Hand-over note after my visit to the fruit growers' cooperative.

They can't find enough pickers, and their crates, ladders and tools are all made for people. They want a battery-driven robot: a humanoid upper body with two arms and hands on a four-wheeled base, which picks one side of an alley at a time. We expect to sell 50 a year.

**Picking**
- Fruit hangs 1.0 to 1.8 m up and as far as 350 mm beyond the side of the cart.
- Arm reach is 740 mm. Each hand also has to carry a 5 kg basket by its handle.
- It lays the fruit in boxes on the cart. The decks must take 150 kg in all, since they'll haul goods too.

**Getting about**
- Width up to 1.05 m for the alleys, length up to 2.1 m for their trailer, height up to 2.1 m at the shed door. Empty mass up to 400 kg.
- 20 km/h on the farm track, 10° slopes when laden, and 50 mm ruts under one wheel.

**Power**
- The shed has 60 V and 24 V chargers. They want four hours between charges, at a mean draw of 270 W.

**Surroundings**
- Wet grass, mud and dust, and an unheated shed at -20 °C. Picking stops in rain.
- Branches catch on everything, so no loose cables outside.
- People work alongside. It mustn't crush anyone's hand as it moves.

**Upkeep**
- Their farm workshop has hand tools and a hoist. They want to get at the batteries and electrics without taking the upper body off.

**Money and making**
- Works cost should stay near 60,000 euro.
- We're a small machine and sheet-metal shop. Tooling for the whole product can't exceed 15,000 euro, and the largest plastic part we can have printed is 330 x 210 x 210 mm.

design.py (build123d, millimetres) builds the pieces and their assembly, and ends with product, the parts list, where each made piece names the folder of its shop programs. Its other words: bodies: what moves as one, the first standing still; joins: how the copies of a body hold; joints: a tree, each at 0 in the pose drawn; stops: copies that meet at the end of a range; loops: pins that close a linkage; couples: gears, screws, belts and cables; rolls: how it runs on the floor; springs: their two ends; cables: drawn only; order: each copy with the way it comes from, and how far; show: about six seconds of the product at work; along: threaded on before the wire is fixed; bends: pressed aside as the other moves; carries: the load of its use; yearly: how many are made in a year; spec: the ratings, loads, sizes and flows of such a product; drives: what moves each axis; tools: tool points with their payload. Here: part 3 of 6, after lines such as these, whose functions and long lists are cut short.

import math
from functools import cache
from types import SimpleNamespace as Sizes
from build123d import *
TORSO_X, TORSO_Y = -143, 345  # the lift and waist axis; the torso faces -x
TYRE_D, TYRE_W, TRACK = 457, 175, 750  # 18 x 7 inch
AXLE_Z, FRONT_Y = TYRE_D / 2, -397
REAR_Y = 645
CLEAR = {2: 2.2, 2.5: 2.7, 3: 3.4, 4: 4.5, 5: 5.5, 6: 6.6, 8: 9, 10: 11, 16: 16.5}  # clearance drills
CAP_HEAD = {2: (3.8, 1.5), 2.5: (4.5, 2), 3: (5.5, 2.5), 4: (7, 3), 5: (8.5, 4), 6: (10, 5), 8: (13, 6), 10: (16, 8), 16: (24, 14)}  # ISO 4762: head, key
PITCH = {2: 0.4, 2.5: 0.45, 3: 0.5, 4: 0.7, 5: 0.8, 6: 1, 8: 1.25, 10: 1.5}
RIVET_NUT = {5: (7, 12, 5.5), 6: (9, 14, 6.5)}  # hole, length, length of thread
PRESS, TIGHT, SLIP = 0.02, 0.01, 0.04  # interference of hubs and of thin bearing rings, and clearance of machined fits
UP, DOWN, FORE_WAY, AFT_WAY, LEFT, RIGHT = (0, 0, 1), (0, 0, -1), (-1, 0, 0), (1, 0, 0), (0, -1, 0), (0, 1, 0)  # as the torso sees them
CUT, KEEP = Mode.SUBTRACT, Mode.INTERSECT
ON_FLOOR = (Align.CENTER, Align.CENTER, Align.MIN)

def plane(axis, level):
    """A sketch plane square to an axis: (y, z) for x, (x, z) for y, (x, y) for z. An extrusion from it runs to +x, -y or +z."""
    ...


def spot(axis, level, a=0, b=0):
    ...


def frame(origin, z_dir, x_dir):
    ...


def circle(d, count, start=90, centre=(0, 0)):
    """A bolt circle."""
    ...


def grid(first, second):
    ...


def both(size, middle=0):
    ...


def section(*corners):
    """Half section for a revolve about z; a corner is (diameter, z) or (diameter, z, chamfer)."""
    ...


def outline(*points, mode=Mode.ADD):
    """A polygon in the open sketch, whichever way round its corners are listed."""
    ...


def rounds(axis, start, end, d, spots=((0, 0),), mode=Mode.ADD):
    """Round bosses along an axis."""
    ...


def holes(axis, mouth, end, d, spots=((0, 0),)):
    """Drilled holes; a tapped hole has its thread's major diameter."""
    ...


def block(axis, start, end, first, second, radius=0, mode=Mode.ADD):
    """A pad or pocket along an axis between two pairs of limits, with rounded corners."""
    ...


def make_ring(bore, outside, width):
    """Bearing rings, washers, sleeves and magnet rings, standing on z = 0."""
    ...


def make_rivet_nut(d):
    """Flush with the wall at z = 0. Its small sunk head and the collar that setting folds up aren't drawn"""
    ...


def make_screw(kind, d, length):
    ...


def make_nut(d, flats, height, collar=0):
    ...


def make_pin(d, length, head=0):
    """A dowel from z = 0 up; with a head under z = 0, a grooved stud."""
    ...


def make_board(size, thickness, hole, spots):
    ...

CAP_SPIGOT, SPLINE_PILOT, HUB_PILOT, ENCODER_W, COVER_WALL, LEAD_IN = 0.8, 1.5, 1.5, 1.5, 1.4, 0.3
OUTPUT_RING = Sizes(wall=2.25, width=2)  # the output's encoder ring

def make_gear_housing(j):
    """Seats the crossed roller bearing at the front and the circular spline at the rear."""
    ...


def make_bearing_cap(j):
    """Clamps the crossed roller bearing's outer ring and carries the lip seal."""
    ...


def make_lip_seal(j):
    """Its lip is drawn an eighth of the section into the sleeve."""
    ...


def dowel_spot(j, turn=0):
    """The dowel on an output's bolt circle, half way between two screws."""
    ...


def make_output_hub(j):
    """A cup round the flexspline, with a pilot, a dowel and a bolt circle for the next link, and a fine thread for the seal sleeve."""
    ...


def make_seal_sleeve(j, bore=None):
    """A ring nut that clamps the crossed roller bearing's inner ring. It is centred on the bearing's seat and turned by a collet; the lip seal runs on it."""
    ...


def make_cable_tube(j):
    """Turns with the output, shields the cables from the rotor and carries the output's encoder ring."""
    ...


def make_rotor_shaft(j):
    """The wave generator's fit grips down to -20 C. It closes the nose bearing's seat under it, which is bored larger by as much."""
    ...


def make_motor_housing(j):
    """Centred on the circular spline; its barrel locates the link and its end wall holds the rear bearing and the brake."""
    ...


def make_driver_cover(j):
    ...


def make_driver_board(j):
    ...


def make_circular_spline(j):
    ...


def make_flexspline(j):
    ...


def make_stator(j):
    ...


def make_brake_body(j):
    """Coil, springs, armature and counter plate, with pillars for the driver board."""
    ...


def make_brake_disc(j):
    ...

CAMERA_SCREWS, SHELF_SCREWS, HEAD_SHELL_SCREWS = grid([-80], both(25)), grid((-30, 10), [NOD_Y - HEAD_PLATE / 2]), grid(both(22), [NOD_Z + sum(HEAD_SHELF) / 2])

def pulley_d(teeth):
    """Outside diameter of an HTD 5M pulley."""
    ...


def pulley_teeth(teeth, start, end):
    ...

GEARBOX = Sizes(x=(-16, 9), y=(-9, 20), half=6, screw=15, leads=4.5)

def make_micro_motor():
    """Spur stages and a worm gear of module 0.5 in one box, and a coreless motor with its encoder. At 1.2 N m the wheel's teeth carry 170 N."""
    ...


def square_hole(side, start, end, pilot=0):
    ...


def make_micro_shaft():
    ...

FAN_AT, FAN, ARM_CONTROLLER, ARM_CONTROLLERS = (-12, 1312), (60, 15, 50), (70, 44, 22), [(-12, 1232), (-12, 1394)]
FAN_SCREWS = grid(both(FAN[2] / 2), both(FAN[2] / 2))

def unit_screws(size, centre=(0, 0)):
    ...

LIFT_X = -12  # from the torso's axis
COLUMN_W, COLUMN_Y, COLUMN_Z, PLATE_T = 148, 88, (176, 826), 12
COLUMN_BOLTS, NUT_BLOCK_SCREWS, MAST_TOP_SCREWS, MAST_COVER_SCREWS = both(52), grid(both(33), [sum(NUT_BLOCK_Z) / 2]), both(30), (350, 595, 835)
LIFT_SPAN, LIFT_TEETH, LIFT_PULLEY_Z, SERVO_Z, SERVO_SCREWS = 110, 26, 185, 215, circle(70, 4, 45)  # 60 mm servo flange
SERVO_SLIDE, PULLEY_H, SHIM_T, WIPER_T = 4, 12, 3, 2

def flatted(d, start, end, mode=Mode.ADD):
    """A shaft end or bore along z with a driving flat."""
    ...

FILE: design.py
def make_lift_pulley(bore):
    """Its lower flange is the washer that holds it on its shaft, so the belt comes off alone."""
    with BuildPart() as pulley:
        pulley_teeth(LIFT_TEETH, 0, PULLEY_H - 1)
        rounds("z", PULLEY_H - 1, PULLEY_H, pulley_d(LIFT_TEETH) + 5)
        flatted(bore - PRESS, 0, PULLEY_H, CUT)
    return pulley.part


def make_lift_servo():
    with BuildPart() as servo:
        block("z", 0, 135, both(30), both(30), 3)
        holes("z", 7, 135, 17, SERVO_SCREWS)
        rounds("z", -3, 0, 50)
        holes("z", 0, 7, CLEAR[5], SERVO_SCREWS)
        holes("z", -3, 30, 14 + SLIP)
    return servo.part


def make_servo_shaft():
    end = LIFT_PULLEY_Z - SERVO_Z
    with BuildPart() as shaft:
        rounds("z", end + PULLEY_H, 29.9, 14)
        flatted(14, end + 0.5, end + PULLEY_H)
        holes("z", end, end + 15.5, 5)
    return shaft.part


# ---------------------------------------------------------------- frame of 40 x 40 tube
TUBE, TUBE_WALL, SLEEVE_D, LOWER_Z, DECK_Z, SKIN_T = 40, 3, 16, 295, 668, 2
UPPER_Z, FRAME_TOP = DECK_Z - SKIN_T - TUBE / 2, LOWER_Z + TUBE / 2
BODY_X, HULL_X, HULL_Z, SIDE_RAIL_X, BULKHEAD_Y, TAIL_Y, DECK_Y = 350, 190, 171, 255, -100, 913, -246
TOP_RAIL_X, FRONT_RAIL_X, FRONT_RAIL_Y, HOOP_Y = BODY_X - SKIN_T - TUBE / 2, HULL_X - SKIN_T - TUBE / 2, -560, -455
STATIONS = (BULKHEAD_Y + TUBE / 2, *both(COLUMN_Y + PLATE_T + SHIM_T + TUBE / 2, TORSO_Y), TAIL_Y - TUBE / 2)
HOOD_SCREWS, DECK_SCREWS, SIDE_SCREWS, TAIL_SCREWS = (-200, -40, 110), (580, 740, 890), (-160, 180, 520, 860), both(200)
AXLE_BOLTS, TRAY_Z, TRAY_X, BATTERY_Y = both(42, REAR_Y), 440, both(160), (STATIONS[0] + STATIONS[1]) / 2
POST_SCREWS, BULKHEAD_WAY, LAMP_WAY, BRAKE_WAY = (350, 590), (0, 520), (-600, 567), (FRONT_Y + 55, 385)
BELT_HATCH = Sizes(size=(180, 64), at=(TORSO_X + LIFT_X + LIFT_SPAN / 2, TORSO_Y), screws=grid(both(100), both(41)))
STEERING_HATCH = Sizes(size=(236, 200), at=(0, FRONT_Y + 173), screws=grid(both(130), (-90, 0, 90)))
ACCESS_D = 10  # for the tray's screws
COLUMN_BOLT_X, COLUMN_SLEEVE_D, COLUMN_BOLT_SINK = [TORSO_X + LIFT_X + x for x in COLUMN_BOLTS], 22, 20


def tube(axis, start, end, side=TUBE, wall=TUBE_WALL):
    block(axis, start, end, both(side / 2), both(side / 2), 1.5 * wall)
    block(axis, start, end, both(side / 2 - wall), both(side / 2 - wall), 0.5 * wall, CUT)


def make_tube(length, side=TUBE, wall=TUBE_WALL):
    """The front rails, the hood bearer and the front axle's beam and upright, each with a vent hole for welding."""
    with BuildPart() as member:
        tube("z", 0, length, side, wall)
        holes("y", side / 2, 0, CLEAR[4], [(0, length / 2)])
    return member.part


def make_post():
    with BuildPart() as post:
        tube("z", FRAME_TOP, UPPER_Z - TUBE / 2)
        holes("x", TUBE / 2, -TUBE / 2, RIVET_NUT[5][0], grid([0], POST_SCREWS))
    return post.part


def make_side_rail():
    with BuildPart() as rail:
        tube("y", BULKHEAD_Y, TAIL_Y)
        holes("z", TUBE / 2, -TUBE / 2, SLEEVE_D, grid([0], AXLE_BOLTS))
        holes("z", TUBE / 2, 0, RIVET_NUT[6][0], [(0, BATTERY_Y)])
    return rail.part


def make_top_rail():
    with BuildPart() as rail:
        tube("y", DECK_Y, TAIL_Y)
        holes("z", TUBE / 2, 0, RIVET_NUT[5][0], grid([0], HOOD_SCREWS + DECK_SCREWS))
        holes("x", TUBE / 2, -TUBE / 2, RIVET_NUT[5][0], grid(SIDE_SCREWS, [-4]))
    return rail.part


def make_cross_member(half, column):
    """Between the rails: for the lift's column, or for the tail panel and the tray."""
    with BuildPart() as member:
        tube("x", TUBE / 2 - half, half - TUBE / 2)
        if column:
            holes("y", TUBE / 2, -TUBE / 2, COLUMN_SLEEVE_D, grid(COLUMN_BOLT_X, [0]))
        else:
            holes("y", TUBE / 2, 0, RIVET_NUT[5][0], grid(TAIL_SCREWS, [-4]))
        if half == TOP_RAIL_X:
            holes("z", TUBE / 2, -TUBE / 2, 11, grid(TRAY_X, [0]))  # the tray's screws go in through these
        elif not column:
            holes("z", TUBE / 2, 0, RIVET_NUT[6][0], grid(TRAY_X, [0]))
    return member.part


def make_column_sleeve():
    """Sinks a column screw's head in the cross member, whose face stands 11 from the battery and 7 beyond its stop."""
    floor, room = TUBE - COLUMN_BOLT_SINK, CAP_HEAD[10][0] + 1
    with BuildPart() as sleeve:
        revolve(section((CLEAR[10], 0), (COLUMN_SLEEVE_D, 0, 0.5), (COLUMN_SLEEVE_D, TUBE, 0.5), (room, TUBE), (room, floor), (CLEAR[10], floor)), Axis.Z)
    return sleeve.part


# ---------------------------------------------------------------- body panels, in the cart's frame
HOOD_X, HOOD_TIP, HOOD_CORNER_Y, HOOD_EDGE_Z, SKIRT_Z, HOOD_END, DECK_END = 375, (180, -940), -690, 656, 622, 145, 940
DECK_SEAM = 0.5  # hood and deck meet at the column's middle, and slide off to front and rear under the upper body
NOSE_X, NOSE_Y, LAMP_Y, NOSE_Z, LEDGE_Z, SILL_Z, PANEL_TOP = 115, -910, -675, 336, 509, 314, 652
WINDOW, LAMP_AT, LAMP_D, BEZEL_D = (both(60), (372, 601)), (258, 567), 58, 69
LOUVRES, LOUVRE_Y = (526, 551, 575), (-868, -746)
BOW_TIP, STUBS, TUB_END = (97, -880, 329), grid(both(147), [-640]), 540
HUMP_X, HUMP_Y, HUMP_Z, HUMP_RUN = 319, both(160, TORSO_Y), 700, 38
BOX, BOX_Y, BOX_T, BOX_RIM, GUIDE = (542, 276, 141), (-93, 783), 1.5, 12, (10, 15)
FLANGE_SCREW, WHEEL_WALL_SCREWS = (-658, 600), grid(STATIONS, POST_SCREWS)
*TAIL_FITTINGS, BREAKER_AT = grid(range(-180, 181, 60), [585])  # as seen from behind
BREAKER, BREAKER_BOSS, BREAKER_SCREWS, BREAKER_STUDS, BREAKER_STUD = (38.1, 63.5, 47), (38.1, 36.5), grid(both(19.05 / 2), both(52.4 / 2)), grid(both(19.05 / 2), both(49.3 / 2)), 16
TAIL_VENTS, VENT_HOOD, VENT_MAT = grid(both(150), [515]), (80, 20), (60, 5)  # the fan blows in through the first
FRONT_ARCH = ((LAMP_Y, SILL_Z), (LAMP_Y, 400), (FRONT_Y - 130, 525), (FRONT_Y + 150, 525), (FRONT_Y + 255, 430), (FRONT_Y + 293, SILL_Z))  # clears the tyre at full lock and swing
REAR_ARCH = [(REAR_Y + way * y, z) for way in (1, -1) for y, z in ((240, SILL_Z), (190, 430), (120, 490))[::way]]
BAY_Z, DECK_BEARERS = TRAY_Z - TUBE / 2, (DECK_Y + TUBE / 2, BOX_Y[1] - BOX[1] / 2 + TUBE / 2)
PHASE_WAYS, SIGNAL_WAYS = [(150 + 20 * k, 800 + 9 * k) for k in (-1, 0, 1)], grid([210], (782, 764))  # through the bay's floor, to the axle's motor
NOSE_CAMERA, BRACKET_SHEET, WHEEL_WALL_T, RIM_WALL, PAD_T, PANE_T, LINER_T = (-888, 486), 3, 1.5, 1, 3, 2, 10
CORNER_PAD = (130, 90, 40)  # lifts the far corner of each box's floor into the arm's reach


def folded(facets, inside, thickness=SKIN_T):
    """Sheet metal behind the given outer facets. Each is bent, at a radius of one thickness, from the first earlier facet that shares an edge; other shared edges are welded seams."""
    facets = [[Vector(p) for p in facet] for facet in facets]
    sides = [list(zip(facet, facet[1:] + facet[:1])) for facet in facets]
    faces = [Face(Wire.make_polygon(facet)) for facet in facets]
    outs = [face.normal_at() * math.copysign(1, face.normal_at().dot(face.center() - Vector(inside))) for face in faces]
    whole, bends = list(faces), {}
    for i, j in [(i, j) for j in range(len(facets)) for i in range(j)]:
        for a, b in [(a, b) for a, b in sides[j] if (a, b) in sides[i] or (b, a) in sides[i]]:
            along, half = (b - a).normalized(), math.radians(outs[i].get_angle(outs[j])) / 2
            ins = [way if whole[k].is_inside((a + b) / 2 + way) else -way for k, way in ((i, outs[i].cross(along)), (j, outs[j].cross(along)))]
            convex = outs[i].dot(ins[1]) < 0
            back = 0.4 + convex * thickness * math.tan(half) if j in bends else (1 + convex) * thickness * math.tan(half)
            bends.setdefault(j, (i, a, b, ins, back, convex, half))
            for k, way in zip((i, j), ins):
                p, q = (end + step * (0.5 if whole[k].is_inside(end + step * 3 + way * 0.01) else 20) for end, step in ((a, -along), (b, along)))
                faces[k] = (faces[k] - Face(Wire.make_polygon([p - way, q - way, q + way * back, p + way * back]))).faces().sort_by(SortBy.AREA)[-1]
    with BuildPart() as sheet:
        for j, (face, out) in enumerate(zip(faces, outs)):
            if j:
                i, a, b, ins, back, convex, half = bends[j]
                along = (b - a).normalized()
                spans = [[(Vector(v) - a).dot(along) for v in faces[k].vertices() if abs((Vector(v) - a).dot(way) - back) < 1e-4] for k, way in zip((i, j), ins)]
                p, q = (a + ins[0] * back + along * s for s in (max(map(min, spans)), min(map(max, spans))))
                centre = p - outs[i] * thickness * (2 if convex else -1)
                edge = Face(Wire.make_polygon([p, q, q - outs[i] * thickness, p - outs[i] * thickness]))
                revolve(edge, Axis(centre, (p - centre).cross(-ins[0])), math.degrees(2 * half))
            extrude(face, thickness, dir=-out)
    return sheet.part


def mirrored(*facets):
    return [[(side * x, y, z) for x, y, z in facet] for facet in facets for side in (1, -1)]


def across(*corners):
    """A facet that is symmetric about the cart's middle."""
    return [*corners, *[(-x, y, z) for x, y, z in corners[::-1]]]


def skirt(a, b, level=SKIRT_Z):
    return [a, b, (*b[:2], level), (*a[:2], level)]


def make_hood():
    tip, corner, shoulder, end = (*HOOD_TIP, HOOD_EDGE_Z), (HOOD_X, HOOD_CORNER_Y, HOOD_EDGE_Z), (HOOD_X, DECK_Y, DECK_Z), (HOOD_X, TORSO_Y - DECK_SEAM, DECK_Z)
    apex = tuple(Vector(shoulder) + (Vector(tip) - Vector(corner)) * 1.5)
    with BuildPart() as hood:
        add(folded([across(end, shoulder, apex), across(apex, tip), *mirrored([apex, shoulder, corner, tip]),
                    skirt(*across(tip)), *mirrored(skirt(tip, corner), skirt(corner, shoulder), skirt(shoulder, end))], (0, -300, 300)))
        holes("z", DECK_Z, DECK_Z - SKIN_T, CLEAR[5], grid(both(TOP_RAIL_X), HOOD_SCREWS))
        column_opening(DECK_Z, SKIN_T, 30)
    return hood.part


def column_opening(level, depth, grow):
    block("z", level, level - depth, both(COLUMN_W / 2 + grow, TORSO_X + LIFT_X), both(COLUMN_Y + PLATE_T + grow, TORSO_Y), mode=CUT)


def make_deck():
    start, end = (HOOD_X, TORSO_Y + DECK_SEAM, DECK_Z), (HOOD_X, DECK_END, DECK_Z)
    with BuildPart() as deck:
        add(folded([across(start, end), skirt(*across(end)), *mirrored(skirt(start, end))], (0, 500, 300)))
        column_opening(DECK_Z, SKIN_T, 30)
        holes("z", DECK_Z, DECK_Z - SKIN_T, ACCESS_D, grid(TRAY_X, STATIONS[3:]) + [(TRAY_X[1], STATIONS[2])])  # under the box and the middle deck
        holes("z", DECK_Z, DECK_Z - SKIN_T, CLEAR[5], grid(both(TOP_RAIL_X), DECK_SCREWS))
    return deck.part

def make_middle_deck(way):
    """The front (way -1) or the rear half."""
    seam, edge = (HUMP_X, TORSO_Y + way * DECK_SEAM, HUMP_Z), (HUMP_X, HUMP_Y[way > 0], HUMP_Z)
    toe, heel = ((HUMP_X + HUMP_RUN, y, DECK_Z + 1.6) for y in (seam[1], edge[1] + way * HUMP_RUN))
    with BuildPart() as deck:
        add(folded([across(seam, edge), *mirrored([seam, edge, heel, toe]), across(edge, heel)], (0, TORSO_Y, 600)))
        column_opening(HUMP_Z, SKIN_T, 3)
        if way > 0:
            holes("z", HUMP_Z, HUMP_Z - SKIN_T, ACCESS_D, grid(TRAY_X, STATIONS[2:3]))
    return deck.part


def make_column_seal():
    """A mat over the middle deck's top and its seam."""
    with BuildPart() as seal:
        block("z", 0, PAD_T, both(HUMP_X - 2), (HUMP_Y[0] + 2, HUMP_Y[1] - 2), 2)
        column_opening(PAD_T, PAD_T, -0.5)  # stretched over the column
        holes("z", 0, PAD_T, ACCESS_D + 5, grid(TRAY_X, STATIONS[2:3]))
    return seal.part


def make_deck_pad(start, end, screws):
    with BuildPart() as pad:
        block("z", 0, PAD_T, (BOX[0] / 2 + BOX_RIM + 2, HOOD_X - 4), (start, end), 2)
        holes("z", 0, PAD_T, 11, grid([TOP_RAIL_X], screws))
    return pad.part


def make_nose():
    edge = [(NOSE_X, NOSE_Y, z) for z in (NOSE_Z, LEDGE_Z, LEDGE_Z + 1, PANEL_TOP)]
    cheek = [edge[0], edge[1], (BODY_X, LAMP_Y, LEDGE_Z), (BODY_X, LAMP_Y, SILL_Z)]
    vent = [edge[2], edge[3], (HULL_X, LAMP_Y, PANEL_TOP), (HULL_X, LAMP_Y, LEDGE_Z + 1)]
    along = (Vector(vent[3]) - Vector(vent[0])).normalized()
    with BuildPart() as nose:
        add(folded([across(*edge), *mirrored(cheek, vent)], (0, -600, 500)))
        block("y", NOSE_Y, NOSE_Y + SKIN_T, *WINDOW, 1, CUT)
        for side in (-1, 1):
            facet = Plane((side * NOSE_X, NOSE_Y, 0), (side * along.X, along.Y, 0), (along.Y, -side * along.X, 0))
            with BuildSketch(facet):
                with Locations(*[((sum(LOUVRE_Y) / 2 - NOSE_Y) / along.Y, z) for z in LOUVRES]):
                    RectangleRounded((LOUVRE_Y[1] - LOUVRE_Y[0]) / along.Y, 10, 1)
            extrude(amount=2 * SKIN_T, both=True, mode=CUT)
    return nose.part


def make_lamp_panel(side):
    """The wall behind a lamp, the ledge under it and a flange for the side panel."""
    inner, outer, cheek = HULL_X + 0.1, BODY_X - SKIN_T, 2.9
    wall = [(inner, LAMP_Y, LEDGE_Z), (outer - 6, LAMP_Y, LEDGE_Z), (outer - 6, LAMP_Y, LEDGE_Z + 6), (outer, LAMP_Y, LEDGE_Z + 6), (outer, LAMP_Y, PANEL_TOP), (inner, LAMP_Y, PANEL_TOP)]
    ledge = [wall[0], wall[1], (outer - 6, LAMP_Y - 8 + cheek, LEDGE_Z), (NOSE_X + 8 - cheek, NOSE_Y + 8, LEDGE_Z), (NOSE_X + 1, NOSE_Y + 8, LEDGE_Z)]
    flange = [wall[3], wall[4], (outer, LAMP_Y + 30, PANEL_TOP), (outer, LAMP_Y + 30, LEDGE_Z + 6)]
    with BuildPart() as panel:
        add(folded([[(side * x, y, z) for x, y, z in facet] for facet in (wall, ledge, flange)], (0, 0, 400)))
        holes("y", LAMP_Y, LAMP_Y + SKIN_T, 40.5, [(side * LAMP_AT[0], LAMP_AT[1])])
        holes("x", side * outer, side * (outer - SKIN_T), RIVET_NUT[5][0], [FLANGE_SCREW])
    return panel.part


def make_nose_floor():
    with BuildPart() as floor:
        with BuildSketch():
            outline(*across((NOSE_X - 0.9, NOSE_Y + SKIN_T, 0), (BODY_X - 2.9, LAMP_Y, 0)))
        extrude(amount=SKIN_T)
    return floor.part


def make_camera_bracket():
    y, foot = both(18, NOSE_CAMERA[0]), NOSE_Z + SKIN_T
    with BuildPart() as bracket:
        add(folded([skirt((20, y[0], foot), (20, y[1], foot), NOSE_CAMERA[1] + 40), [(20, y[0], foot), (20, y[1], foot), (60, y[1], foot), (60, y[0], foot)]], (50, y[0], 400), BRACKET_SHEET))
        holes("x", 20, 23, CLEAR[4], [(NOSE_CAMERA[0], NOSE_CAMERA[1] + z) for _, z in CAMERA_SCREWS])
    return bracket.part


def make_bow():
    heel = (HULL_X, LAMP_Y, HULL_Z)
    with BuildPart() as bow:
        add(folded([across(heel, BOW_TIP), *mirrored(skirt(heel, BOW_TIP, NOSE_Z))], (0, -600, 400)))
    return bow.part


def hatch_screws(hatch):
    return [(x + hatch.at[0], y + hatch.at[1]) for x, y in hatch.screws]


def hatch_opening(hatch):
    block("z", HULL_Z, HULL_Z + SKIN_T, *[both(size / 2, middle) for size, middle in zip(hatch.size, hatch.at)], 20, CUT)
    holes("z", HULL_Z, HULL_Z + SKIN_T, RIVET_NUT[5][0], hatch_screws(hatch))


def make_hull():
    front, rear = (HULL_X, LAMP_Y + 1.25, HULL_Z), (HULL_X, BULKHEAD_Y - SKIN_T, HULL_Z)
    with BuildPart() as hull:
        add(folded([across(front, rear), *mirrored(skirt(front, rear, LOWER_Z))], (0, 0, 250)))
        block("x", -HULL_X, HULL_X, both(34, TIE_Y), both(27, TIE_Z), 5, CUT)  # for the tie rods
        holes("z", HULL_Z, HULL_Z + SKIN_T, CLEAR[8], STUBS)
        hatch_opening(STEERING_HATCH)
    return hull.part


def make_tub():
    """Carries the batteries and shields the lift."""
    front, rear = ((SIDE_RAIL_X - TUBE / 2 + 7, y, HULL_Z) for y in (BULKHEAD_Y, TUB_END))
    with BuildPart() as tub:
        add(folded([across(front, rear), skirt(*across(rear), LOWER_Z - TUBE / 2), *mirrored(skirt(front, rear, LOWER_Z - TUBE / 2))], (0, 0, 250)))
        hatch_opening(BELT_HATCH)
    return tub.part


def make_hatch(hatch):
    with BuildPart() as cover:
        block("z", 0, SKIN_T, *[both(size / 2 + 24) for size in hatch.size], 10)
        holes("z", 0, SKIN_T, CLEAR[5], hatch.screws + grid(both(30), [0]))  # two of them are drains
    return cover.part


def make_bay_floor():
    """Shuts the electrics off from the rear axle and the ground: it runs up from the tub and back under the tray, from wheel wall to wheel wall."""
    inner, outer, foot, post = SIDE_RAIL_X - TUBE / 2, SIDE_RAIL_X + TUBE / 2, LOWER_Z - TUBE / 2, STATIONS[-1] - TUBE / 2
    floor = across((outer, TUB_END, BAY_Z), (outer, post, BAY_Z), (inner, post, BAY_Z), (inner, STATIONS[-1], BAY_Z))
    wall = across((outer, TUB_END, BAY_Z), (outer, TUB_END, FRAME_TOP), (inner, TUB_END, FRAME_TOP), (inner, TUB_END, foot - 15))  # it laps the tub
    with BuildPart() as sheet:
        add(folded([floor, wall], (0, 700, 300), WHEEL_WALL_T))
        holes("z", BAY_Z, BAY_Z - WHEEL_WALL_T, 12, PHASE_WAYS)
        holes("z", BAY_Z, BAY_Z - WHEEL_WALL_T, 8, SIGNAL_WAYS)
        holes("y", TUB_END, TUB_END + WHEEL_WALL_T, ACCESS_D, grid(COLUMN_BOLT_X, [LOWER_Z]))  # a driver reaches the column's screws through these
    return sheet.part


def make_bulkhead():
    with BuildPart() as bulkhead:
        with BuildSketch():
            outline(*across((242, HULL_Z, 0), (242, LOWER_Z - TUBE / 2, 0), (BODY_X - 3, FRAME_TOP, 0), (BODY_X - 3, UPPER_Z - TUBE / 2, 0)))
        extrude(amount=SKIN_T)
        for x in both(FRONT_RAIL_X):
            block("z", 0, SKIN_T, both(TUBE / 2 + 0.5, x), both(TUBE / 2 + 0.5, LOWER_Z), 2, CUT)
        holes("z", 0, SKIN_T, 40, [BULKHEAD_WAY])
    return bulkhead.part


def make_front_wheel_wall():
    """Keeps what the tyres throw off the equipment. The axle is lowered through its slot."""
    start = LAMP_Y + 0.62
    with BuildPart() as wall:
        block("z", 0, WHEEL_WALL_T, (start, BULKHEAD_Y - SKIN_T), (LOWER_Z + 2, UPPER_Z - TUBE / 2), 2)
        block("z", 0, WHEEL_WALL_T, both(BEAM / 2 + 3, FRONT_Y), (FRAME_TOP, UPPER_Z), 2, CUT)
        block("z", 0, WHEEL_WALL_T, both(3, start), (LOWER_Z, NOSE_Z + 3), mode=CUT)  # clears the bow
        holes("z", 0, WHEEL_WALL_T, 12, [LAMP_WAY, BRAKE_WAY])
        holes("z", 0, WHEEL_WALL_T, RIVET_NUT[5][0], AXLE_COVER_SCREWS)
    return wall.part


def make_axle_cover():
    """Shuts that slot above the beam's swing."""
    with BuildPart() as cover:
        block("z", 0, WHEEL_WALL_T, both(94, FRONT_Y), (BEAM_Z + BEAM + 21, UPPER_Z - TUBE / 2), 5)
        holes("z", 0, WHEEL_WALL_T, CLEAR[5], AXLE_COVER_SCREWS)
    return cover.part


def make_rear_wheel_wall():
    """Reaches up to the deck between its bearers."""
    with BuildPart() as wall:
        block("z", 0, WHEEL_WALL_T, (BULKHEAD_Y, TAIL_Y), (LOWER_Z + 2, DECK_Z - SKIN_T - 0.5), 2)
        for y in (*STATIONS, DECK_BEARERS[1]):
            block("z", 0, WHEEL_WALL_T, both(TUBE / 2 + 0.5, y), (UPPER_Z - TUBE / 2, DECK_Z), mode=CUT)
        holes("z", 0, WHEEL_WALL_T, CLEAR[5], WHEEL_WALL_SCREWS)
    return wall.part


def make_side_panel():
    with BuildPart() as panel:
        with BuildSketch():
            outline((LAMP_Y + SKIN_T, SILL_Z), (TAIL_Y, SILL_Z), (TAIL_Y, PANEL_TOP), (LAMP_Y + SKIN_T, PANEL_TOP))
            for arch in (FRONT_ARCH, REAR_ARCH):
                outline(*arch, mode=CUT)
        extrude(amount=SKIN_T)
        holes("z", 0, SKIN_T, CLEAR[5], [FLANGE_SCREW, *grid(SIDE_SCREWS, [UPPER_Z - 4])])
    return panel.part


def make_tail_panel():
    with BuildPart() as panel:
        block("z", 0, SKIN_T, both(BODY_X), (LOWER_Z - TUBE / 2, PANEL_TOP), 3)
        holes("z", 0, SKIN_T, CLEAR[5], grid(TAIL_SCREWS, (LOWER_Z - 4, UPPER_Z - 4)))
        holes("z", 0, SKIN_T, 22.3, TAIL_FITTINGS)
        block("z", 0, SKIN_T, *[both(size / 2 + 0.25, middle) for size, middle in zip(BREAKER_BOSS, BREAKER_AT)], mode=CUT)
        holes("z", 0, SKIN_T, CLEAR[3], [(x + BREAKER_AT[0], z + BREAKER_AT[1]) for x, z in BREAKER_SCREWS])
        holes("z", 0, SKIN_T, FAN[0] - 4, TAIL_VENTS)
        holes("z", 0, SKIN_T, CLEAR[4], [(x + at[0], z + at[1]) for at in TAIL_VENTS for x, z in FAN_SCREWS])
    return panel.part


def make_breaker():
    """Its face lies on the panel's back, z = 0. Each pole has two M6 studs, with a barrier between the poles."""
    width, height, depth = BREAKER
    with BuildPart() as breaker:
        block("z", 0, -depth, both(width / 2), both(height / 2), 1)
        block("z", 0, 3, *[both(size / 2) for size in BREAKER_BOSS], 1)
        with Locations(Rot(-25, 0, 0)):
            Box(30, 7, 19, align=ON_FLOOR)  # the handle
        rounds("z", -depth, -depth - BREAKER_STUD, 6, BREAKER_STUDS)
        block("z", -depth, -depth - BREAKER_STUD - 2, both(0.5), both(height / 2))
        holes("z", 0, -5, 3, BREAKER_SCREWS)
    return breaker.part


def make_vent_hood():
    """Stands on the panel, z = 0, over its filter mat; it is open only underneath."""
    side, depth = VENT_HOOD
    with BuildPart() as hood:
        block("z", 0, depth, both(side / 2), both(side / 2), 5)
        chamfer(hood.edges().group_by(Axis.Z)[-1], 1.5)
        holes("z", 0, VENT_MAT[1], VENT_MAT[0])
        holes("z", 0, depth - 2, FAN[0] - 4)
        block("z", 8, depth - 2, both(side / 2 - 5), (-side / 2, side / 2 - 5), mode=CUT)
        holes("z", 0, 8, 4, FAN_SCREWS)
    return hood.part


def make_fruit_box():
    front, rear = ((BOX[0] / 2, y, 0) for y in both(BOX[1] / 2))
    with BuildPart() as box:
        add(folded([across(front, rear), skirt(*across(front), BOX[2]), skirt(*across(rear), BOX[2]), *mirrored(skirt(front, rear, BOX[2]))], (0, 0, 50), BOX_T))
    return box.part


def mitred(half, width):
    with BuildSketch(plane("z", -20)) as sketch:
        outline(*across((half + width / 2 + 1, width / 2 + 1, 0), (half - width / 2 - 1, -width / 2 - 1, 0)))
    extrude(sketch.sketch, 40, mode=KEEP)


def make_box_rim(length):
    with BuildPart() as rim:
        tube("x", -length, length, BOX_RIM, RIM_WALL)
        mitred((length + BOX_RIM) / 2, BOX_RIM)
    return rim.part


def make_box_guide(length):
    with BuildPart() as guide:
        block("x", -length, length, both(GUIDE[0] / 2), both(GUIDE[1] / 2))
        mitred(length / 2 + BOX_RIM - GUIDE[0] / 2, GUIDE[0])
    return guide.part


def make_lamp_bezel():
    with BuildPart() as bezel:
        revolve(section((40.5, 0), (BEZEL_D, 0, LEAD_IN), (BEZEL_D, 18, 1.5), (LAMP_D + 0.4, 18, 0.5), (LAMP_D + 0.4, 3), (40.5, 3)), Axis.Z)
    return bezel.part


def make_lamp():
    with BuildPart() as lamp:
        revolve(section((0, -22), (40, -22, 1), (40, 0), (LAMP_D, 0), (LAMP_D, 19, 1.5), (LAMP_D - 9, 19), (20, 9), (0, 9)), Axis.Z)
        with Locations((0, 0, 7)):
            Sphere(10)
    return lamp.part


# ---------------------------------------------------------------- running gear; a wheel's parts are drawn about its axle, z outward from the cart's middle
KINGPIN_X, KINGPIN_D, KINGPIN_ROOT, BEAM, BOSS_D, BOSS_X = 255, 30, 2, 50, 76, (232, 286)  # a 0.6 g stop bends the kingpin with 122 MPa
ARM_T, ARM_Z, BUSH = 10, AXLE_Z - BOSS_D / 2 - 10, (KINGPIN_D, 38, 30, 46, 4)
COLLAR_TOP, KING_BLOCK, KING_BLOCK_Z = AXLE_Z + BOSS_D / 2 + 4, (50, 60, 3), (284.5, 389.5)
TIE_ARM, TIE_X, TIE_SPACER, DROP_X, STEER_LOCK, STEER_PLATE_T = 95, 247, 10, 22, 22, 6
TIE_Y, TIE_Z, STEER_Y, STEER_PLATE_Z = FRONT_Y + TIE_ARM, ARM_Z + ARM_T + TIE_SPACER + 7, FRONT_Y + 2 * TIE_ARM, LOWER_Z - TUBE / 2 - STEER_PLATE_T
STEER_SCREWS, CALLIPER_SCREWS, CALLIPER_DROP = grid(both(35), both(38)), grid([5], both(50)), 96
WHEEL_BEARING, BEARINGS_X, HUB_X, DISC_T, DISC_SCREWS = (25, 52, 15), (304, 367), (300, 385), 4, circle(68, 4, 45)
WHEEL_BOLTS, HUB_PILOT_D, RIM_D = circle(100, 4, 45), 66, 254  # 4 x M10 on 100; 10 inch rim
AXLE_PAD, AXLE_FOOT, BEAM_WALL, STEER_SHAFT, STEER_SQUARE = 10, 22, 4, 25, 17
# The front axle swings about a pin at the tie rods' height, so that it doesn't steer as it swings; one wheel may stand 65 above the other
SWING, SWING_PAD, PIVOT_Y, PIVOT_T, PIVOT_PLAY = 5, (30, 5), FRONT_Y - 22.5, 6, 0.2
PIVOT_L = KING_BLOCK_Z[1] - KING_BLOCK_Z[0] + 2 * BUSH[4] + 2 * PIVOT_PLAY
BEAM_Z = round(TIE_Z + (FRAME_TOP + SWING_PAD[1] - TIE_Z) * math.cos(math.radians(SWING)) + (FRONT_RAIL_X + SWING_PAD[0] / 2) * math.sin(math.radians(SWING)), 1)
UPRIGHT_Z, AXLE_COVER_SCREWS = TIE_Z + KING_BLOCK[0] / 2, grid(both(82, FRONT_Y), (430, 600))


def make_tyre():
    r, half = TYRE_D / 2, TYRE_W / 2
    crown = lambda z: r - 9 * (z / 70) ** 2
    with BuildPart() as tyre:
        with BuildSketch(Plane.XZ):
            for wall, mode in ((0, Mode.ADD), (16, CUT)):
                with BuildLine():
                    tread = ThreePointArc((crown(70) - wall, wall - 70), (r - wall, 0), (crown(70) - wall, 70 - wall))
                    for end, s in ((tread @ 0, -1), (tread @ 1, 1)):
                        corner = TangentArc(end, (r - 28 - wall / 2, s * (half - 1.5 - wall)), tangent=(-0.26, s))
                        ThreePointArc(corner @ 1, (r - 55, s * (half - wall)), (RIM_D / 2, s * (72 - wall)))
                    Line((RIM_D / 2, wall - 72), (RIM_D / 2, 72 - wall))
                make_face(mode=mode)
            with Locations(*[(crown(z), z) for z in (-50, -30, -10, 10, 30, 50)]):
                Rectangle(9, 4, mode=CUT)
        revolve(axis=Axis.Z)
        for z, length, lean, shift in ((-74, 32, 0, 0), (74, 32, 0, 0), (-40, 18, 0, 5), (40, 18, 0, 5), (-20, 19, 20, 2), (20, 19, -20, 2)):
            with Locations((0, 0, z)):
                with PolarLocations(crown(z) + 6 - 7 * (length > 30), 36, shift):
                    Box(20, 5, length, rotation=(lean, 0, 0), mode=CUT)
    return tyre.part


def make_rim():
    with BuildPart() as rim:
        lip = [(RIM_D - 5, 75), (RIM_D + 22, 78), (RIM_D + 22, 77.4), (RIM_D, 72.1)]
        revolve(section((HUB_PILOT_D + 0.2, 0), (RIM_D - 5, 0), *[(d, -z - 2 * (k < 2)) for k, (d, z) in enumerate(lip)], *[(d, z + 2 * (k < 2)) for k, (d, z) in enumerate(lip)][::-1],
                        (RIM_D - 5, 4), (HUB_PILOT_D + 0.2, 4)), Axis.Z)
        holes("z", 0, 4, CLEAR[10], WHEEL_BOLTS)
        holes("z", 0, 4, 36, circle(185, 8))
    return rim.part


def make_wheel_hub():
    (inner, outer), seat, width, face = HUB_X, WHEEL_BEARING[1] - PRESS, WHEEL_BEARING[2], TRACK / 2
    with BuildPart() as hub:
        revolve(section((seat, inner, 0.5), (82, inner, 0.5), (82, face - 12), (125, face - 12, 0.5), (125, face, 0.5), (HUB_PILOT_D, face), (HUB_PILOT_D, outer, 1), (seat, outer, 0.5),
                        (seat, BEARINGS_X[1]), (seat - 6, BEARINGS_X[1]), (seat - 6, BEARINGS_X[0] + width), (seat, BEARINGS_X[0] + width)), Axis.Z)
        holes("z", face, face - 12, 10, WHEEL_BOLTS)
        holes("z", inner, inner + 16, 6, DISC_SCREWS)
    return hub.part


def make_wheel_disc():
    with BuildPart() as disc:
        rounds("z", 0, DISC_T, 200)
        holes("z", 0, DISC_T, 50)
        holes("z", 0, DISC_T, CLEAR[6], DISC_SCREWS)
        holes("z", 0, DISC_T, 24, circle(116, 8))
    return disc.part


def make_spindle():
    end = BEARINGS_X[1] + WHEEL_BEARING[2] - 0.3
    with BuildPart() as spindle:
        revolve(section((0, BOSS_X[0]), (BOSS_D, BOSS_X[0], 2), (BOSS_D, BOSS_X[1], 1), (32, BOSS_X[1]), (32, BEARINGS_X[0]), (WHEEL_BEARING[0], BEARINGS_X[0]), (WHEEL_BEARING[0], end, 1), (0, end)), Axis.Z)
        holes("x", BOSS_D / 2, -BOSS_D / 2, KINGPIN_D, [(0, KINGPIN_X)])
        holes("z", end, end - 28, 10)
    return spindle.part


def make_kingpin():
    d, top = KINGPIN_D - SLIP, KING_BLOCK_Z[1] + BUSH[4] + 0.2
    with BuildPart() as pin:
        revolve(section((0, ARM_Z + 2), (d, ARM_Z + 2, 1), (d, COLLAR_TOP - 4), (BUSH[3], COLLAR_TOP - 4), (BUSH[3], COLLAR_TOP, 0.5), (d, COLLAR_TOP), (d, top, 1), (0, top)), Axis.Z)
        fillet(pin.edges().filter_by(GeomType.CIRCLE).filter_by_position(Axis.Z, COLLAR_TOP - 0.1, COLLAR_TOP + 0.1).sort_by(SortBy.RADIUS)[0], KINGPIN_ROOT)
        holes("z", top, top - 28, 10)
    return pin.part


def make_kingpin_block():
    with BuildPart() as housing:
        block("z", *KING_BLOCK_Z, both(KING_BLOCK[0] / 2), both(KING_BLOCK[1] / 2), KING_BLOCK[2])
        holes("z", *KING_BLOCK_Z, BUSH[1])
    return housing.part


def make_pivot_plate():
    """One stands before and one behind the axle's pivot, from the front rails down to the hull's floor."""
    top, end = LOWER_Z - TUBE / 2, FRONT_RAIL_X + 15
    with BuildPart() as plate:
        with BuildSketch():
            outline(*across((end, top, 0), (end, top - 25, 0), (70, HULL_Z + SKIN_T, 0)))
        extrude(amount=PIVOT_T)
        holes("z", 0, PIVOT_T, CLEAR[16], [(0, TIE_Z)])
    return plate.part


def make_pivot_sleeve():
    with BuildPart() as sleeve:
        revolve(section((CLEAR[16], 0), (KINGPIN_D - SLIP, 0, 1), (KINGPIN_D - SLIP, PIVOT_L, 1), (CLEAR[16], PIVOT_L)), Axis.Z)
    return sleeve.part


def make_bush():
    bore, outside, length, flange_d, flange = BUSH
    with BuildPart() as bush:
        revolve(section((bore, flange), (flange_d, flange), (flange_d, 0), (outside + 2 * PRESS, 0), (outside + 2 * PRESS, flange - length, 0.5), (bore, flange - length)), Axis.Z)
    return bush.part


def make_steering_arm():
    """About the kingpin, x outward; it also carries the calliper."""
    with BuildPart() as arm:
        with BuildSketch() as plan:
            outline((-23, -62), (24, -62), (24, 55), *grid(both(12, TIE_X - KINGPIN_X)[::-1], [TIE_ARM + 12]), (-23, 30))
            fillet(plan.vertices(), 10)
        extrude(amount=ARM_T)
        holes("z", 0, ARM_T, KINGPIN_D + 0.2)
        holes("z", 0, ARM_T, CLEAR[8], CALLIPER_SCREWS)
        holes("z", ARM_T, 0, 10, [(TIE_X - KINGPIN_X, TIE_ARM)])
    return arm.part


def make_drop_arm(pilot=0):
    """Drawn tight on the steering shaft's square, which presses it with 130 MPa at 120 N m. With a pilot: before broaching."""
    with BuildPart() as arm:
        with BuildSketch() as plan:
            outline(*across((23, 23, 0), (DROP_X + 15, -TIE_ARM - 14, 0)))
            fillet(plan.vertices(), 12)
        extrude(amount=ARM_T)
        square_hole(STEER_SQUARE, 0, ARM_T, pilot)
        holes("z", ARM_T, 0, 10, grid(both(DROP_X), [-TIE_ARM]))
    return arm.part


def make_steering_plate():
    with BuildPart() as plate:
        block("z", 0, STEER_PLATE_T, both(FRONT_RAIL_X + 8), both(50), 5)
        holes("z", 0, STEER_PLATE_T, CLEAR[8], STEER_SCREWS)
    return plate.part


def make_steering_motor():
    """Hangs from z = 0."""
    with BuildPart() as motor:
        block("z", 0, -70, both(48), (-48, 75), 12)
        rounds("x", 48, 175, 60, [(42, -38)])
        holes("z", 0, -16, 8, STEER_SCREWS)
        holes("z", -70, -30, STEER_SHAFT + SLIP)
    return motor.part


def make_steering_shaft():
    """Its square ends inside the drop arm, so that the washer clamps the arm against the shoulder."""
    arm = ARM_Z - STEER_PLATE_Z
    with BuildPart() as shaft:
        rounds("z", arm + ARM_T, -30.1, STEER_SHAFT)
        block("z", arm + 0.5, arm + ARM_T, both(STEER_SQUARE / 2), both(STEER_SQUARE / 2))
        chamfer(shaft.edges().group_by(Axis.Z)[0], LEAD_IN)
        holes("z", arm, arm + 15, 6)
    return shaft.part


def make_calliper():
    """About the kingpin at the axle's height, x outward."""
    with BuildPart() as calliper:
        axis, disc = [(0, -CALLIPER_DROP)], HUB_X[0] - KINGPIN_X
        rounds("x", -23, 31, BOSS_D, axis)
        rounds("x", -48, -23, 24, axis)
        block("z", ARM_Z - AXLE_Z, ARM_Z - AXLE_Z - 16, (-6, 22), both(60), 4)
        block("x", 31, disc + 12, both(24), (-110, -72))
        block("x", disc - DISC_T - 0.5, disc + 0.5, both(25), (-102, -70), mode=CUT)
        holes("z", ARM_Z - AXLE_Z, ARM_Z - AXLE_Z - 16, 8, CALLIPER_SCREWS)
    return calliper.part


def make_rod_end():
    with BuildPart() as eye:
        rounds("z", -5.25, 5.25, 28)
        rounds("x", 12, 43, 13.5)
        Sphere(9.55, mode=CUT)
        holes("x", 43, 18, 10)
    return eye.part


def make_rod_end_ball():
    with BuildPart() as ball:
        Sphere(9.5)
        Box(20, 20, 14, mode=KEEP)
        holes("z", -7, 7, 10.03)
    return ball.part


def make_rear_axle():
    """About its middle, along x."""
    pad = LOWER_Z - TUBE / 2 - AXLE_PAD - AXLE_Z
    with BuildPart() as axle:
        rounds("x", -360, 360, 56)
        rounds("x", -70, 50, 160)
        rounds("x", -70, -10, 130, [(110, 75)])
        rounds("x", -10, 190, 158, [(125, 90)])
        rounds("x", 190, 225, 100, [(125, 90)])
        for side in (-1, 1):
            block("z", pad, pad - AXLE_FOOT, both(18, side * SIDE_RAIL_X), both(56), 5)
            holes("z", pad, pad - AXLE_FOOT, CLEAR[10], [(side * SIDE_RAIL_X, y - REAR_Y) for y in AXLE_BOLTS])
            holes("x", side * 360, side * 60, 25 + SLIP)
    return axle.part


def make_half_shaft():
    face = TRACK / 2
    with BuildPart() as shaft:
        revolve(section((0, 60.1), (25, 60.1), (25, face - 12), (125, face - 12), (125, face), (HUB_PILOT_D, face), (HUB_PILOT_D, HUB_X[1], 2), (0, HUB_X[1])), Axis.Z)
        holes("z", face, face - 12, 10, WHEEL_BOLTS)
    return shaft.part


def make_axle_seat():
    """Welded under the rail; the axle's screws clamp sleeve, seat and axle metal to metal, and the tyres do the springing."""
    with BuildPart() as seat:
        block("z", 0, AXLE_PAD, both(18), both(60, REAR_Y), 5)
        holes("z", 0, AXLE_PAD, CLEAR[10], grid([0], AXLE_BOLTS))
    return seat.part


def make_buffer(d, height, thread, stud, socket_depth=0):
    """A rubber buffer on z = 0 with its stud below."""
    with BuildPart() as buffer:
        revolve(section((0, -stud), (thread, -stud), (thread, 0), (d, 0), (d, height, 0.08 * d), (0, height)), Axis.Z)
        if socket_depth:
            holes("z", height, height - socket_depth, thread)
    return buffer.part


# ---------------------------------------------------------------- supply and controls
BATTERY_L, BATTERY_H, BATTERY_HALF, BATTERY_MAT, TRAY_T, TRAY_MOUNT = 240, 240, 200, 3, 4, 15
BATTERY_PLAY, BATTERY_PAD, BATTERY_SIDE_PAD = 4, (380, 15, 6), (70, 36, 6)  # foam strips, squeezed into the play, take up what packs and weldment vary by
BATTERIES = {60: (32, 210, -95, 22000), 24: (60, 190, 105, 17000)}  # volts: ampere hours, width, place, grams
BATTERY_Z, TERMINALS, TRAY_TOP = HULL_Z + SKIN_T + BATTERY_MAT, grid(both(60), [70]), TRAY_Z + TUBE / 2 + TRAY_MOUNT + TRAY_T
POWER_BOARD, POWER_BOARD_AT, POWER_BOARD_SCREWS = (130, 80), (-125, 715), grid(both(60), both(35))
POWER_BOARD_T, FUSE_PEG = 2.4, (41.2, 2.6)
MAIN_CONTACTORS = {"Traction contactor": -180, "Body contactor": -100}
EQUIPMENT = {  # size, cooling fins, place on the tray, grams, what it is
    "Computer": ((190, 150, 60), 14, (-115, 570), 2200, "fanless industrial computer 24 V 60 W with Wi-Fi and CAN"),
    "Ethernet switch": ((100, 60, 28), 0, (120, 520), 250, "Ethernet switch, 8 ports, 24 V 4 W"),
    "Lift driver": ((130, 70, 35), 6, (120, 600), 450, "servo driver 60 V 20 A with safe torque off and two brake outputs"),
    "Steering driver": ((110, 70, 35), 6, (120, 685), 380, "servo driver 24 V 15 A"),
    "Traction controller": ((160, 110, 55), 10, (120, 800), 1600, "motor controller 60 V 100 A with safe torque off and a brake output"),
    **{name: ((44, 44, 60), 0, (x, 795), 400, "DC contactor 100 A, coil 24 V") for name, x in MAIN_CONTACTORS.items()},
    "Steering contactor": ((30, 30, 40), 0, (25, 878), 90, "DC contactor 30 A, coil 24 V"),
    "Fuse block": ((56, 150, 35), 0, (-16, 745), 300, "covered fuse block 80 V, five separate MIDI fuses and a 150 A return bar"),
    "Safety relay": ((90, 45, 75), 0, (-75, 848), 350, "two-channel safety relay 24 V with monitored reset, six contacts that open at once and one that opens after 3 s")}


def make_battery(width):
    with BuildPart() as battery:
        block("z", 0, BATTERY_H, both(width / 2), both(BATTERY_L / 2), 8)
        fillet(battery.edges().group_by(Axis.Z)[-1], 4)
        rounds("z", BATTERY_H, BATTERY_H + 12, 16, TERMINALS)
    return battery.part


def make_battery_strap():
    top, side, foot, toe = BATTERY_Z + BATTERY_H + BATTERY_PLAY + SKIN_T, BATTERY_HALF + BATTERY_PLAY + SKIN_T, FRAME_TOP + SKIN_T, SIDE_RAIL_X + 12
    path = [[(way * side, top), (way * side, foot), (way * toe, foot)] for way in (-1, 1)]
    with BuildPart() as strap:
        add(folded([across((20, -side, top), (20, side, top)), *[across((20, *leg[k]), (20, *leg[k + 1])) for k in (0, 1) for leg in path]], (0, 0, 200)))
        holes("z", foot, FRAME_TOP, CLEAR[6], grid([0], both(SIDE_RAIL_X)))
    return strap.part


def make_power_board():
    with BuildPart() as board:
        add(make_board(POWER_BOARD, POWER_BOARD_T, 3.2, POWER_BOARD_SCREWS))
        holes("z", 0, POWER_BOARD_T, 2.4, [FUSE_PEG])
    return board.part


def make_hole_plug(sheet):
    with BuildPart() as plug:
        revolve(section((0, 0), (ACCESS_D - 2, 0), (ACCESS_D - 2, -8), (ACCESS_D - 0.6, -8), (ACCESS_D + 0.7, -sheet - 0.5), (ACCESS_D, -sheet), (ACCESS_D, 0), (ACCESS_D + 3, 0), (ACCESS_D + 3, 1.5, 0.5), (0, 1.5)), Axis.Z)
        for slit in ((both(0.6), both(ACCESS_D)), (both(ACCESS_D), both(0.6))):
            block("z", 0, -8, *slit, mode=CUT)
    return plug.part


def make_grommet(hole, sheet):
    with BuildPart() as grommet:
        revolve(section((hole - 4, -2), (hole - 1, -2), (hole + 1.6, 0), (hole, 0), (hole, sheet), (hole + 3, sheet), (hole + 3, sheet + 2, 0.8), (hole - 4, sheet + 2)), Axis.Z)
    return grommet.part


def make_tray():
    with BuildPart() as tray:
        block("z", 0, TRAY_T, both(230), (STATIONS[2] - 12, STATIONS[3] + 12), 8)
        holes("z", 0, TRAY_T, CLEAR[6], grid(TRAY_X, STATIONS[2:]))
        holes("z", TRAY_T, 0, 4, [p for size, _, at, *_ in EQUIPMENT.values() for p in unit_screws(size, at)])
        holes("z", TRAY_T, 0, 3, [(x + POWER_BOARD_AT[0], y + POWER_BOARD_AT[1]) for x, y in POWER_BOARD_SCREWS])
    return tray.part


# ---------------------------------------------------------------- parts list and assembly
PIECES, SHAPES, PLACES, BODIES = {}, {}, {}, {"chassis": []}
JOINS, JOINTS, COUPLES, LOOPS, DRIVES, STOPS, SPRINGS, TOOLS, BENDS, GROUPS, CABLES, MODULES = [], [], [], [], [], [], [], [], [], [], [], {}
ALU, HARD_ALU, STEEL, SHEET, NYLON = "aluminium 6061-T6", "aluminium 7075-T6", "mild steel S235", "aluminium 5052-H32", "PA12"
WHITE, PALE, GREY, RIBBED, TEAL, BRIGHT = "#f2f3f5 paint", "#cfd0c8 paint", "#66686b paint", "#55575a rubber", "#14a0a8 plastic", "aluminium"
TORSO = Pos(TORSO_X, TORSO_Y, 0)
HERE = Location()
BELLOWS, HALVES = "rubber CR", (("front", -1), ("back", 1))


def made(name, material, finish, maker, *sizes, **words):
    PIECES[name], SHAPES[name] = {"folder": name.lower().replace(" ", "_"), "material": material, "finish": finish, **words}, (maker, sizes)
    return name


def bought(name, what, maker, *sizes, **words):
    PIECES[name], SHAPES[name] = {"bought": what, **words}, (maker, sizes)
    return name


def screw(d, length, kind="ISO4762"):
    """Metric screws go in with medium thread locker; those of the joints are class 12.9."""
    title = {"ISO4762": "Cap screw", "ISO7380": "Button screw", "ISO10642": "Countersunk screw", "TAPPING": "Tapping screw"}[kind]
    size = f"{'' if kind == 'TAPPING' else 'M'}{d:g}x{length:g}"
    return bought(f"{title} {size}", f"{kind} {size}", make_screw, kind, d, length)


def stock_length(most):
    return max(n for n in (4, 5, 6, 8, 10, 12, 14, 16, 18, 20, 25, 30, 35, 40) if n <= most + 1e-6)


def lock_nut(d):
    return bought(f"Lock nut M{d}", f"ISO7040 M{d}", make_nut, d, *{4: (7, 3.2, 1.2), 5: (8, 4.7, 1.5), 6: (10, 5.2, 1.8), 8: (13, 6.8, 2.4), 10: (16, 8.4, 3), 16: (24, 14.8, 4.8)}[d])


def tapped(axis, mouth, end, d, spots, male=False, pitch=None):
    """Thread entries of a bought unit."""
    return [{"male": male, "d": d, "pitch": pitch or PITCH[d], "from": tuple(spot(axis, mouth, *p)), "to": tuple(spot(axis, end, *p))} for p in spots]


def bearing(kind, bore, outside, width):
    """Outer and inner ring."""
    size, middle = f"{bore}x{outside}x{width}", (bore + outside) / 2
    words = dict(material="bearing steel", finish="ground steel")
    return (bought(f"Bearing {size} outer ring", f"{kind} bearing {bore} x {outside} x {width}", make_ring, middle + 0.1, outside, width, **words),
            bought(f"Bearing {size} inner ring", f"{kind} bearing {bore} x {outside} x {width}", make_ring, bore, middle, width, **words))


def copies(name):
    maker, sizes = SHAPES[name]
    piece = maker(*sizes)
    return [Part(piece.wrapped.Moved(place.wrapped)) for place in PLACES[name]]


class Bench:
    """A sub-assembly with its steps in order. Places and directions are given in its own frame."""

    def __init__(self, name, body, origin=HERE):
        self.name, self.body, self.origin, self.steps = name, body, origin, []

    def point(self, *at):
        return [round(v, 4) for v in (self.origin * Pos(*at)).position]

    def way(self, direction):
        return [round(b - a, 6) for a, b in zip(self.origin.position, (self.origin * Pos(*direction)).position)]

    def copy(self, piece, at=HERE, body=None):
        PLACES.setdefault(piece, []).append(self.origin * at)
        name = f"{piece}-{len(PLACES[piece])}"
        BODIES.setdefault(body or self.body, []).append(name)
        return name

    def step(self, names, way, travel):
        self.steps.append({"put": names, "from": self.way(way), "travel": travel})

    def put(self, piece, at=HERE, way=UP, body=None, travel=150, **joins):
        name = self.copy(piece, at, body)
        self.step([name], way, travel)
        for kind, others in joins.items():
            JOINS.extend([name, other, kind] for other in ([others] if isinstance(others, str) else others))
        return name

    def unit(self, parts, at=HERE, way=UP, travel=150):
        """The parts of one bought unit, each as (piece, body, what it is pressed to)."""
        names = [self.copy(piece, at, body) for piece, body, _ in parts]
        self.step(names, way, travel)
        JOINS.extend([name, part[2], "press"] for name, part in zip(names, parts) if part[2])
        return names

    def screws(self, piece, axis, level, sign, spots, at=HERE, body=None, path=None):
        """Fasteners whose heads bear on that level and face that way along the axis; path is their way out where it isn't straight."""
        out = spot(axis, sign)
        names = [self.copy(piece, at * Plane(spot(axis, level, *p), z_dir=out).location, body) for p in spots]
        for name in names:
            if path:
                self.steps.append({"put": [name], "path": path})
            else:
                self.step([name], (at * Pos(out)).position - at.position, SHAPES[piece][1][2] + 2)
        return names

    def rivet_nuts(self, d, axis, level, sign, spots, wall):
        _, length, thread = RIVET_NUT[d]
        nut = bought(f"Rivet nut M{d}", f"blind rivet nut M{d}, reduced head, sheet 0.5-3, steel", make_rivet_nut, d, material="steel", finish="zinc steel", threads=tapped("z", thread - length, -length, d, [(0, 0)]))
        for p in spots:
            self.put(nut, Plane(spot(axis, level, *p), z_dir=spot(axis, sign, 0, 0)).location, tuple(spot(axis, sign, 0, 0)), travel=length + 2, crimp=wall)

    def fit(self, other, way=UP, travel=150, path=None):
        GROUPS.append({"group": other.name, "steps": other.steps})
        if path:
            self.steps.append({"put": ["@" + other.name], "path": path})
        else:
            self.step(["@" + other.name], way, travel)

    def hinge(self, name, on, moves, at, axis, limits=None, **words):
        JOINTS.append({"name": name, "type": "hinge", "on": on, "moves": moves, "at": self.point(*at), "axis": self.way(axis), **({"range": limits} if limits else {}), **words})

def output_dowel(bench, j, hub, at=HERE):
    """Clocks the next link to the encoder's zero and shares the torque with its screws."""
    d, length = j.dowel
    bench.put(bought(f"Dowel {d}x{length}", f"ISO2338 {d}x{length}", make_pin, d, length), at * frame((*dowel_spot(j)[0], j.floor - 0.5), DOWN, AFT_WAY), DOWN, travel=length, press=hub)


def joint_module(name, j, origin, case, output, limits, speed, sense=1, reverse=False, belt=None):
    """Builds a module and lists its joint. reverse: the output stands on the parent link. belt: the joint that it drives, and that stage's ratio."""
    rotor, n = f"{name} rotor", j.size
    gear = f"hollow-shaft strain wave reducer, {'high-torque ' if n == 20 else ''}cup set size {n}, ratio {j.ratio}, {j.rated} N m at 2000 rpm, {j.mean} mean, {j.peak} peak"
    motor = f"frameless torque motor {j.motor} x {j.stack}, bore {j.rotor_bore}, {j.torque} N m, 24 V, {j.poles[0]} poles"
    brake = f"spring-applied brake {j.brake[2]} N m, 24 V, bore {j.brake_bore}, {j.brake[0]} x {j.brake[1]}"
    rollers, nose, rear = bearing("crossed roller", *j.roller), bearing("thin section ball", *j.nose_bearing), bearing("thin section ball", *j.rear_bearing)
    magnet = lambda d, outside, width, poles: bought(f"Encoder ring {d}", f"encoder magnet ring {d} x {outside} x {width}, N45SH, {poles}", make_ring, d + SLIP, outside, width, material="neodymium", finish="nickel")
    m = MODULES[name] = Bench(f"{name} module", case, origin)
    m.j, m.output = j, output
    m.housing = m.put(made(f"Gear housing {n}", ALU, BRIGHT, make_gear_housing, j))

    b = Bench(f"{name} output", output, origin)
    hub = b.put(made(f"Output hub {n}", "stainless steel 303", "stainless steel", make_output_hub, j, threads=tapped("z", 0, j.thread_end, j.roller[0], [(0, 0)], True, j.thread)))
    b.unit([(rollers[0], case, None), (rollers[1], output, hub)], Pos(0, 0, j.roller_z), DOWN, 40)
    b.put(made(f"Seal sleeve {n}", "stainless steel 420", "stainless steel", make_seal_sleeve, j, threads=tapped("z", 0.3, j.nut_end, j.roller[0], [(0, 0)], pitch=j.thread)), way=DOWN, travel=30)
    output_dowel(b, j, hub)
    tube = b.put(made(f"Cable tube {n}", "stainless steel 304", "stainless steel", make_cable_tube, j), travel=30, glue=hub)
    m.fit(b, DOWN, j.length)
    cap = m.put(made(f"Bearing cap {n}", ALU, BRIGHT, make_bearing_cap, j), way=DOWN, travel=20)
    m.screws(screw(j.case[0], stock_length(j.cap + 2.5 * j.case[0])), "z", j.cap_z, -1, j.cap_spots)
    m.put(bought(f"Lip seal {n}", f"rotary lip seal {j.sleeve_d} x {j.seal_d} x {j.cap}, lathe-cut to size by the seal maker", make_lip_seal, j, material="rubber NBR", finish="black rubber"),
          Pos(0, 0, j.cap_z + 0.4), DOWN, travel=20, press=cap)
    m.put(bought(f"Circular spline {n}", gear, make_circular_spline, j, material="cast iron", finish="grey steel", grams=j.gear_grams[0]), travel=j.length)
    m.screws(screw(j.spline[0], stock_length(j.spline_w + 1.5 * j.spline[0] - 2 * (n == 40))), "z", j.gear_end - j.spline[0], 1, j.spline_spots)
    flex = m.put(bought(f"Flexspline {n}", gear, make_flexspline, j, material="alloy steel", finish="bright steel", grams=j.gear_grams[1]), body=output, travel=j.length)
    m.screws(screw(j.boss[0], stock_length(j.floor + j.boss_t)), "z", j.floor + j.boss_t, 1, j.cup_spots, body=output)

    b = Bench(f"{name} rotor shaft", rotor, origin)
    shaft = b.put(made(f"Rotor shaft {n}", HARD_ALU, BRIGHT, make_rotor_shaft, j))
    wave = b.put(bought(f"Wave generator {n}", gear, make_ring, j.nose_d - j.wave_press, j.pitch_d - 1.4, j.spline_w - 0.6, material="bearing steel", finish="bright steel", grams=j.gear_grams[2]),
                 Pos(0, 0, j.spline_z + 0.3), DOWN, travel=30, press=shaft)
    magnets = b.put(bought(f"Rotor {n}", motor, make_ring, j.rotor_bore, j.air_d - 1, j.stack, material="steel ring with neodymium magnets", finish="nickel", grams=round(j.motor ** 2 * j.stack / 720)),
                    Pos(0, 0, j.stack_z), travel=60, glue=shaft)
    seated, inner = b.unit([(nose[0], rotor, None), (nose[1], output, None)], Pos(0, 0, j.spline_z + 0.3), DOWN, 20)
    outer = b.unit([(rear[0], case, None), (rear[1], rotor, shaft)], Pos(0, 0, j.stack_end + 0.6), UP, 50)[0]
    m.fit(b, UP, j.length)

    b = Bench(f"{name} motor", case, origin)
    barrel = b.put(made(f"Motor housing {n}", ALU, BRIGHT, make_motor_housing, j))
    stator = b.put(bought(f"Stator {n}", motor, make_stator, j, material="laminated silicon steel", finish="copper", grams=round(j.motor ** 2 * (j.stack + 4) / 400)), way=DOWN, travel=40, glue=barrel)
    m.fit(b, UP, j.length)
    JOINS.extend([[seated, shaft, "glue"], [inner, tube, "glue"], [outer, barrel, "glue"]])  # only the rear inner ring is pressed; these slide to their places in retaining compound, so no force crosses the balls
    disc = m.unit([(bought(f"Brake {j.brake[0]}", brake, make_brake_body, j, material="steel", finish="zinc steel"), case, None),
                   (bought(f"Brake disc {j.brake[0]}", brake, make_brake_disc, j, material="steel", finish="blackened steel"), rotor, None)], Pos(0, 0, j.brake_z), travel=40)[1]
    JOINS.append([disc, shaft, "glue"])  # retaining compound, which the brake's torque shears with 0.2 MPa
    m.screws(screw(j.posts[0], stock_length(j.brake[1] + 1.8 * j.posts[0]), "ISO10642"), "z", j.brake_z + j.brake[1], 1, j.brake_screws)
    m.put(magnet(j.brake_bore, j.poles[1], ENCODER_W, f"{j.poles[0]} poles on its face"), Pos(0, 0, j.encoder_z), body=rotor, travel=20, glue=shaft)
    m.put(made(f"Joint driver {j.board[0]}", "FR4", "green", make_driver_board, j), Pos(0, 0, j.board_z), travel=20)
    m.put(magnet(j.tube_d, j.tube_d + 2 * OUTPUT_RING.wall, OUTPUT_RING.width, "diametric"), Pos(0, 0, j.board_z + j.board[1] + 0.3), body=output, travel=20, glue=tube)
    m.put(made(f"Driver cover {n}", NYLON, "black plastic", make_driver_cover, j), travel=50)
    m.screws(screw(j.posts[0], {20: 25, 40: 45}.get(n, 20), "ISO10642"), "z", j.length, 1, j.brake_spots)

    axis, (joint, stage) = (0, 0, sense), belt or (name, 1)
    m.hinge(name, *((output, case) if reverse else (case, output)), (0, 0, 0), axis, limits)
    m.hinge(rotor, case, rotor, (0, 0, j.stack_z), axis)
    COUPLES.append({"follows": rotor, "drive": name, "ratio": j.ratio if reverse else -j.ratio, "between": [wave, flex], "unit": True})
    geared = 0.7 * j.torque * j.ratio  # at 70 % efficiency; the motor gives 2.8 times as much briefly
    DRIVES.append({"joint": joint, "by": [stator, magnets], "rated": round(min(j.mean, geared) * stage, 1), "peak": round(min(j.peak, 2.8 * geared) * stage, 1), "speed": speed, "brake": True})
    return m


def mount_screws(bench, module, thickness):
    """Through a link of that thickness and the motor housing's flange, into the gear housing."""
    j = module.j
    length = stock_length(thickness + j.flange + SPLINE_PILOT + 3.3 * j.case[0])
    bench.screws(screw(j.case[0], length), "z", j.mount_z + thickness, 1, j.mount_spots, bench.origin.inverse() * module.origin, module.body)


def output_screws(bench, j, origin, under_head, body, kind="ISO4762", depth=None):
    bench.screws(screw(j.out[0], stock_length(under_head + (depth or j.floor)), kind), "z", -under_head, -1, j.out_spots, bench.origin.inverse() * origin, body)


def in_ring(y):
    return frame((y.ring[0] - y.holds.mount_z, 0, 0), (1, 0, 0), (0, -1, 0))


def under_foot(y):
    return frame((0, 0, -y.foot[1]), DOWN, (1, 0, 0))


def foot_screws(bench, y, at, body, depth=None):
    output_screws(bench, y.stands, bench.origin * at * under_foot(y), y.foot[1] - y.foot[0], body, depth=depth)


def micro_motor(bench, joint, at, case, shaft, turn=0):
    """A self-locking gearmotor: 5.4 mN m x 16 x 28 at 34 % make 0.82 N m. It gives 8 N at a pad; four hooked fingers carry 76 N at their middle joints."""
    what = "finger gear motor 24 V 8 W, coreless 16 x 25, 5.4 mN m at 13500 rpm, spur stages 16 to 1 and worm gear 28 to 1, 30 rpm, 0.8 N m, a square on both shaft ends, with encoder"
    threads = tapped("x", GEARBOX.x[1], GEARBOX.x[1] - 5, 2.5, [(GEARBOX.screw, 0)])
    names = [bench.copy(bought("Finger motor", what, make_micro_motor, material="steel", finish="grey steel", grams=52, threads=threads), at, case),
             bench.copy(bought("Finger motor shaft", what, make_micro_shaft, material="steel", finish="bright steel", grams=4), at * Rot(0, 0, turn), shaft)]
    bench.step(names, -Plane(at).y_dir, 50)
    DRIVES.append({"joint": joint, "by": names, "rated": 0.8, "peak": 1.2, "speed": 180, "brake": False})
    return names
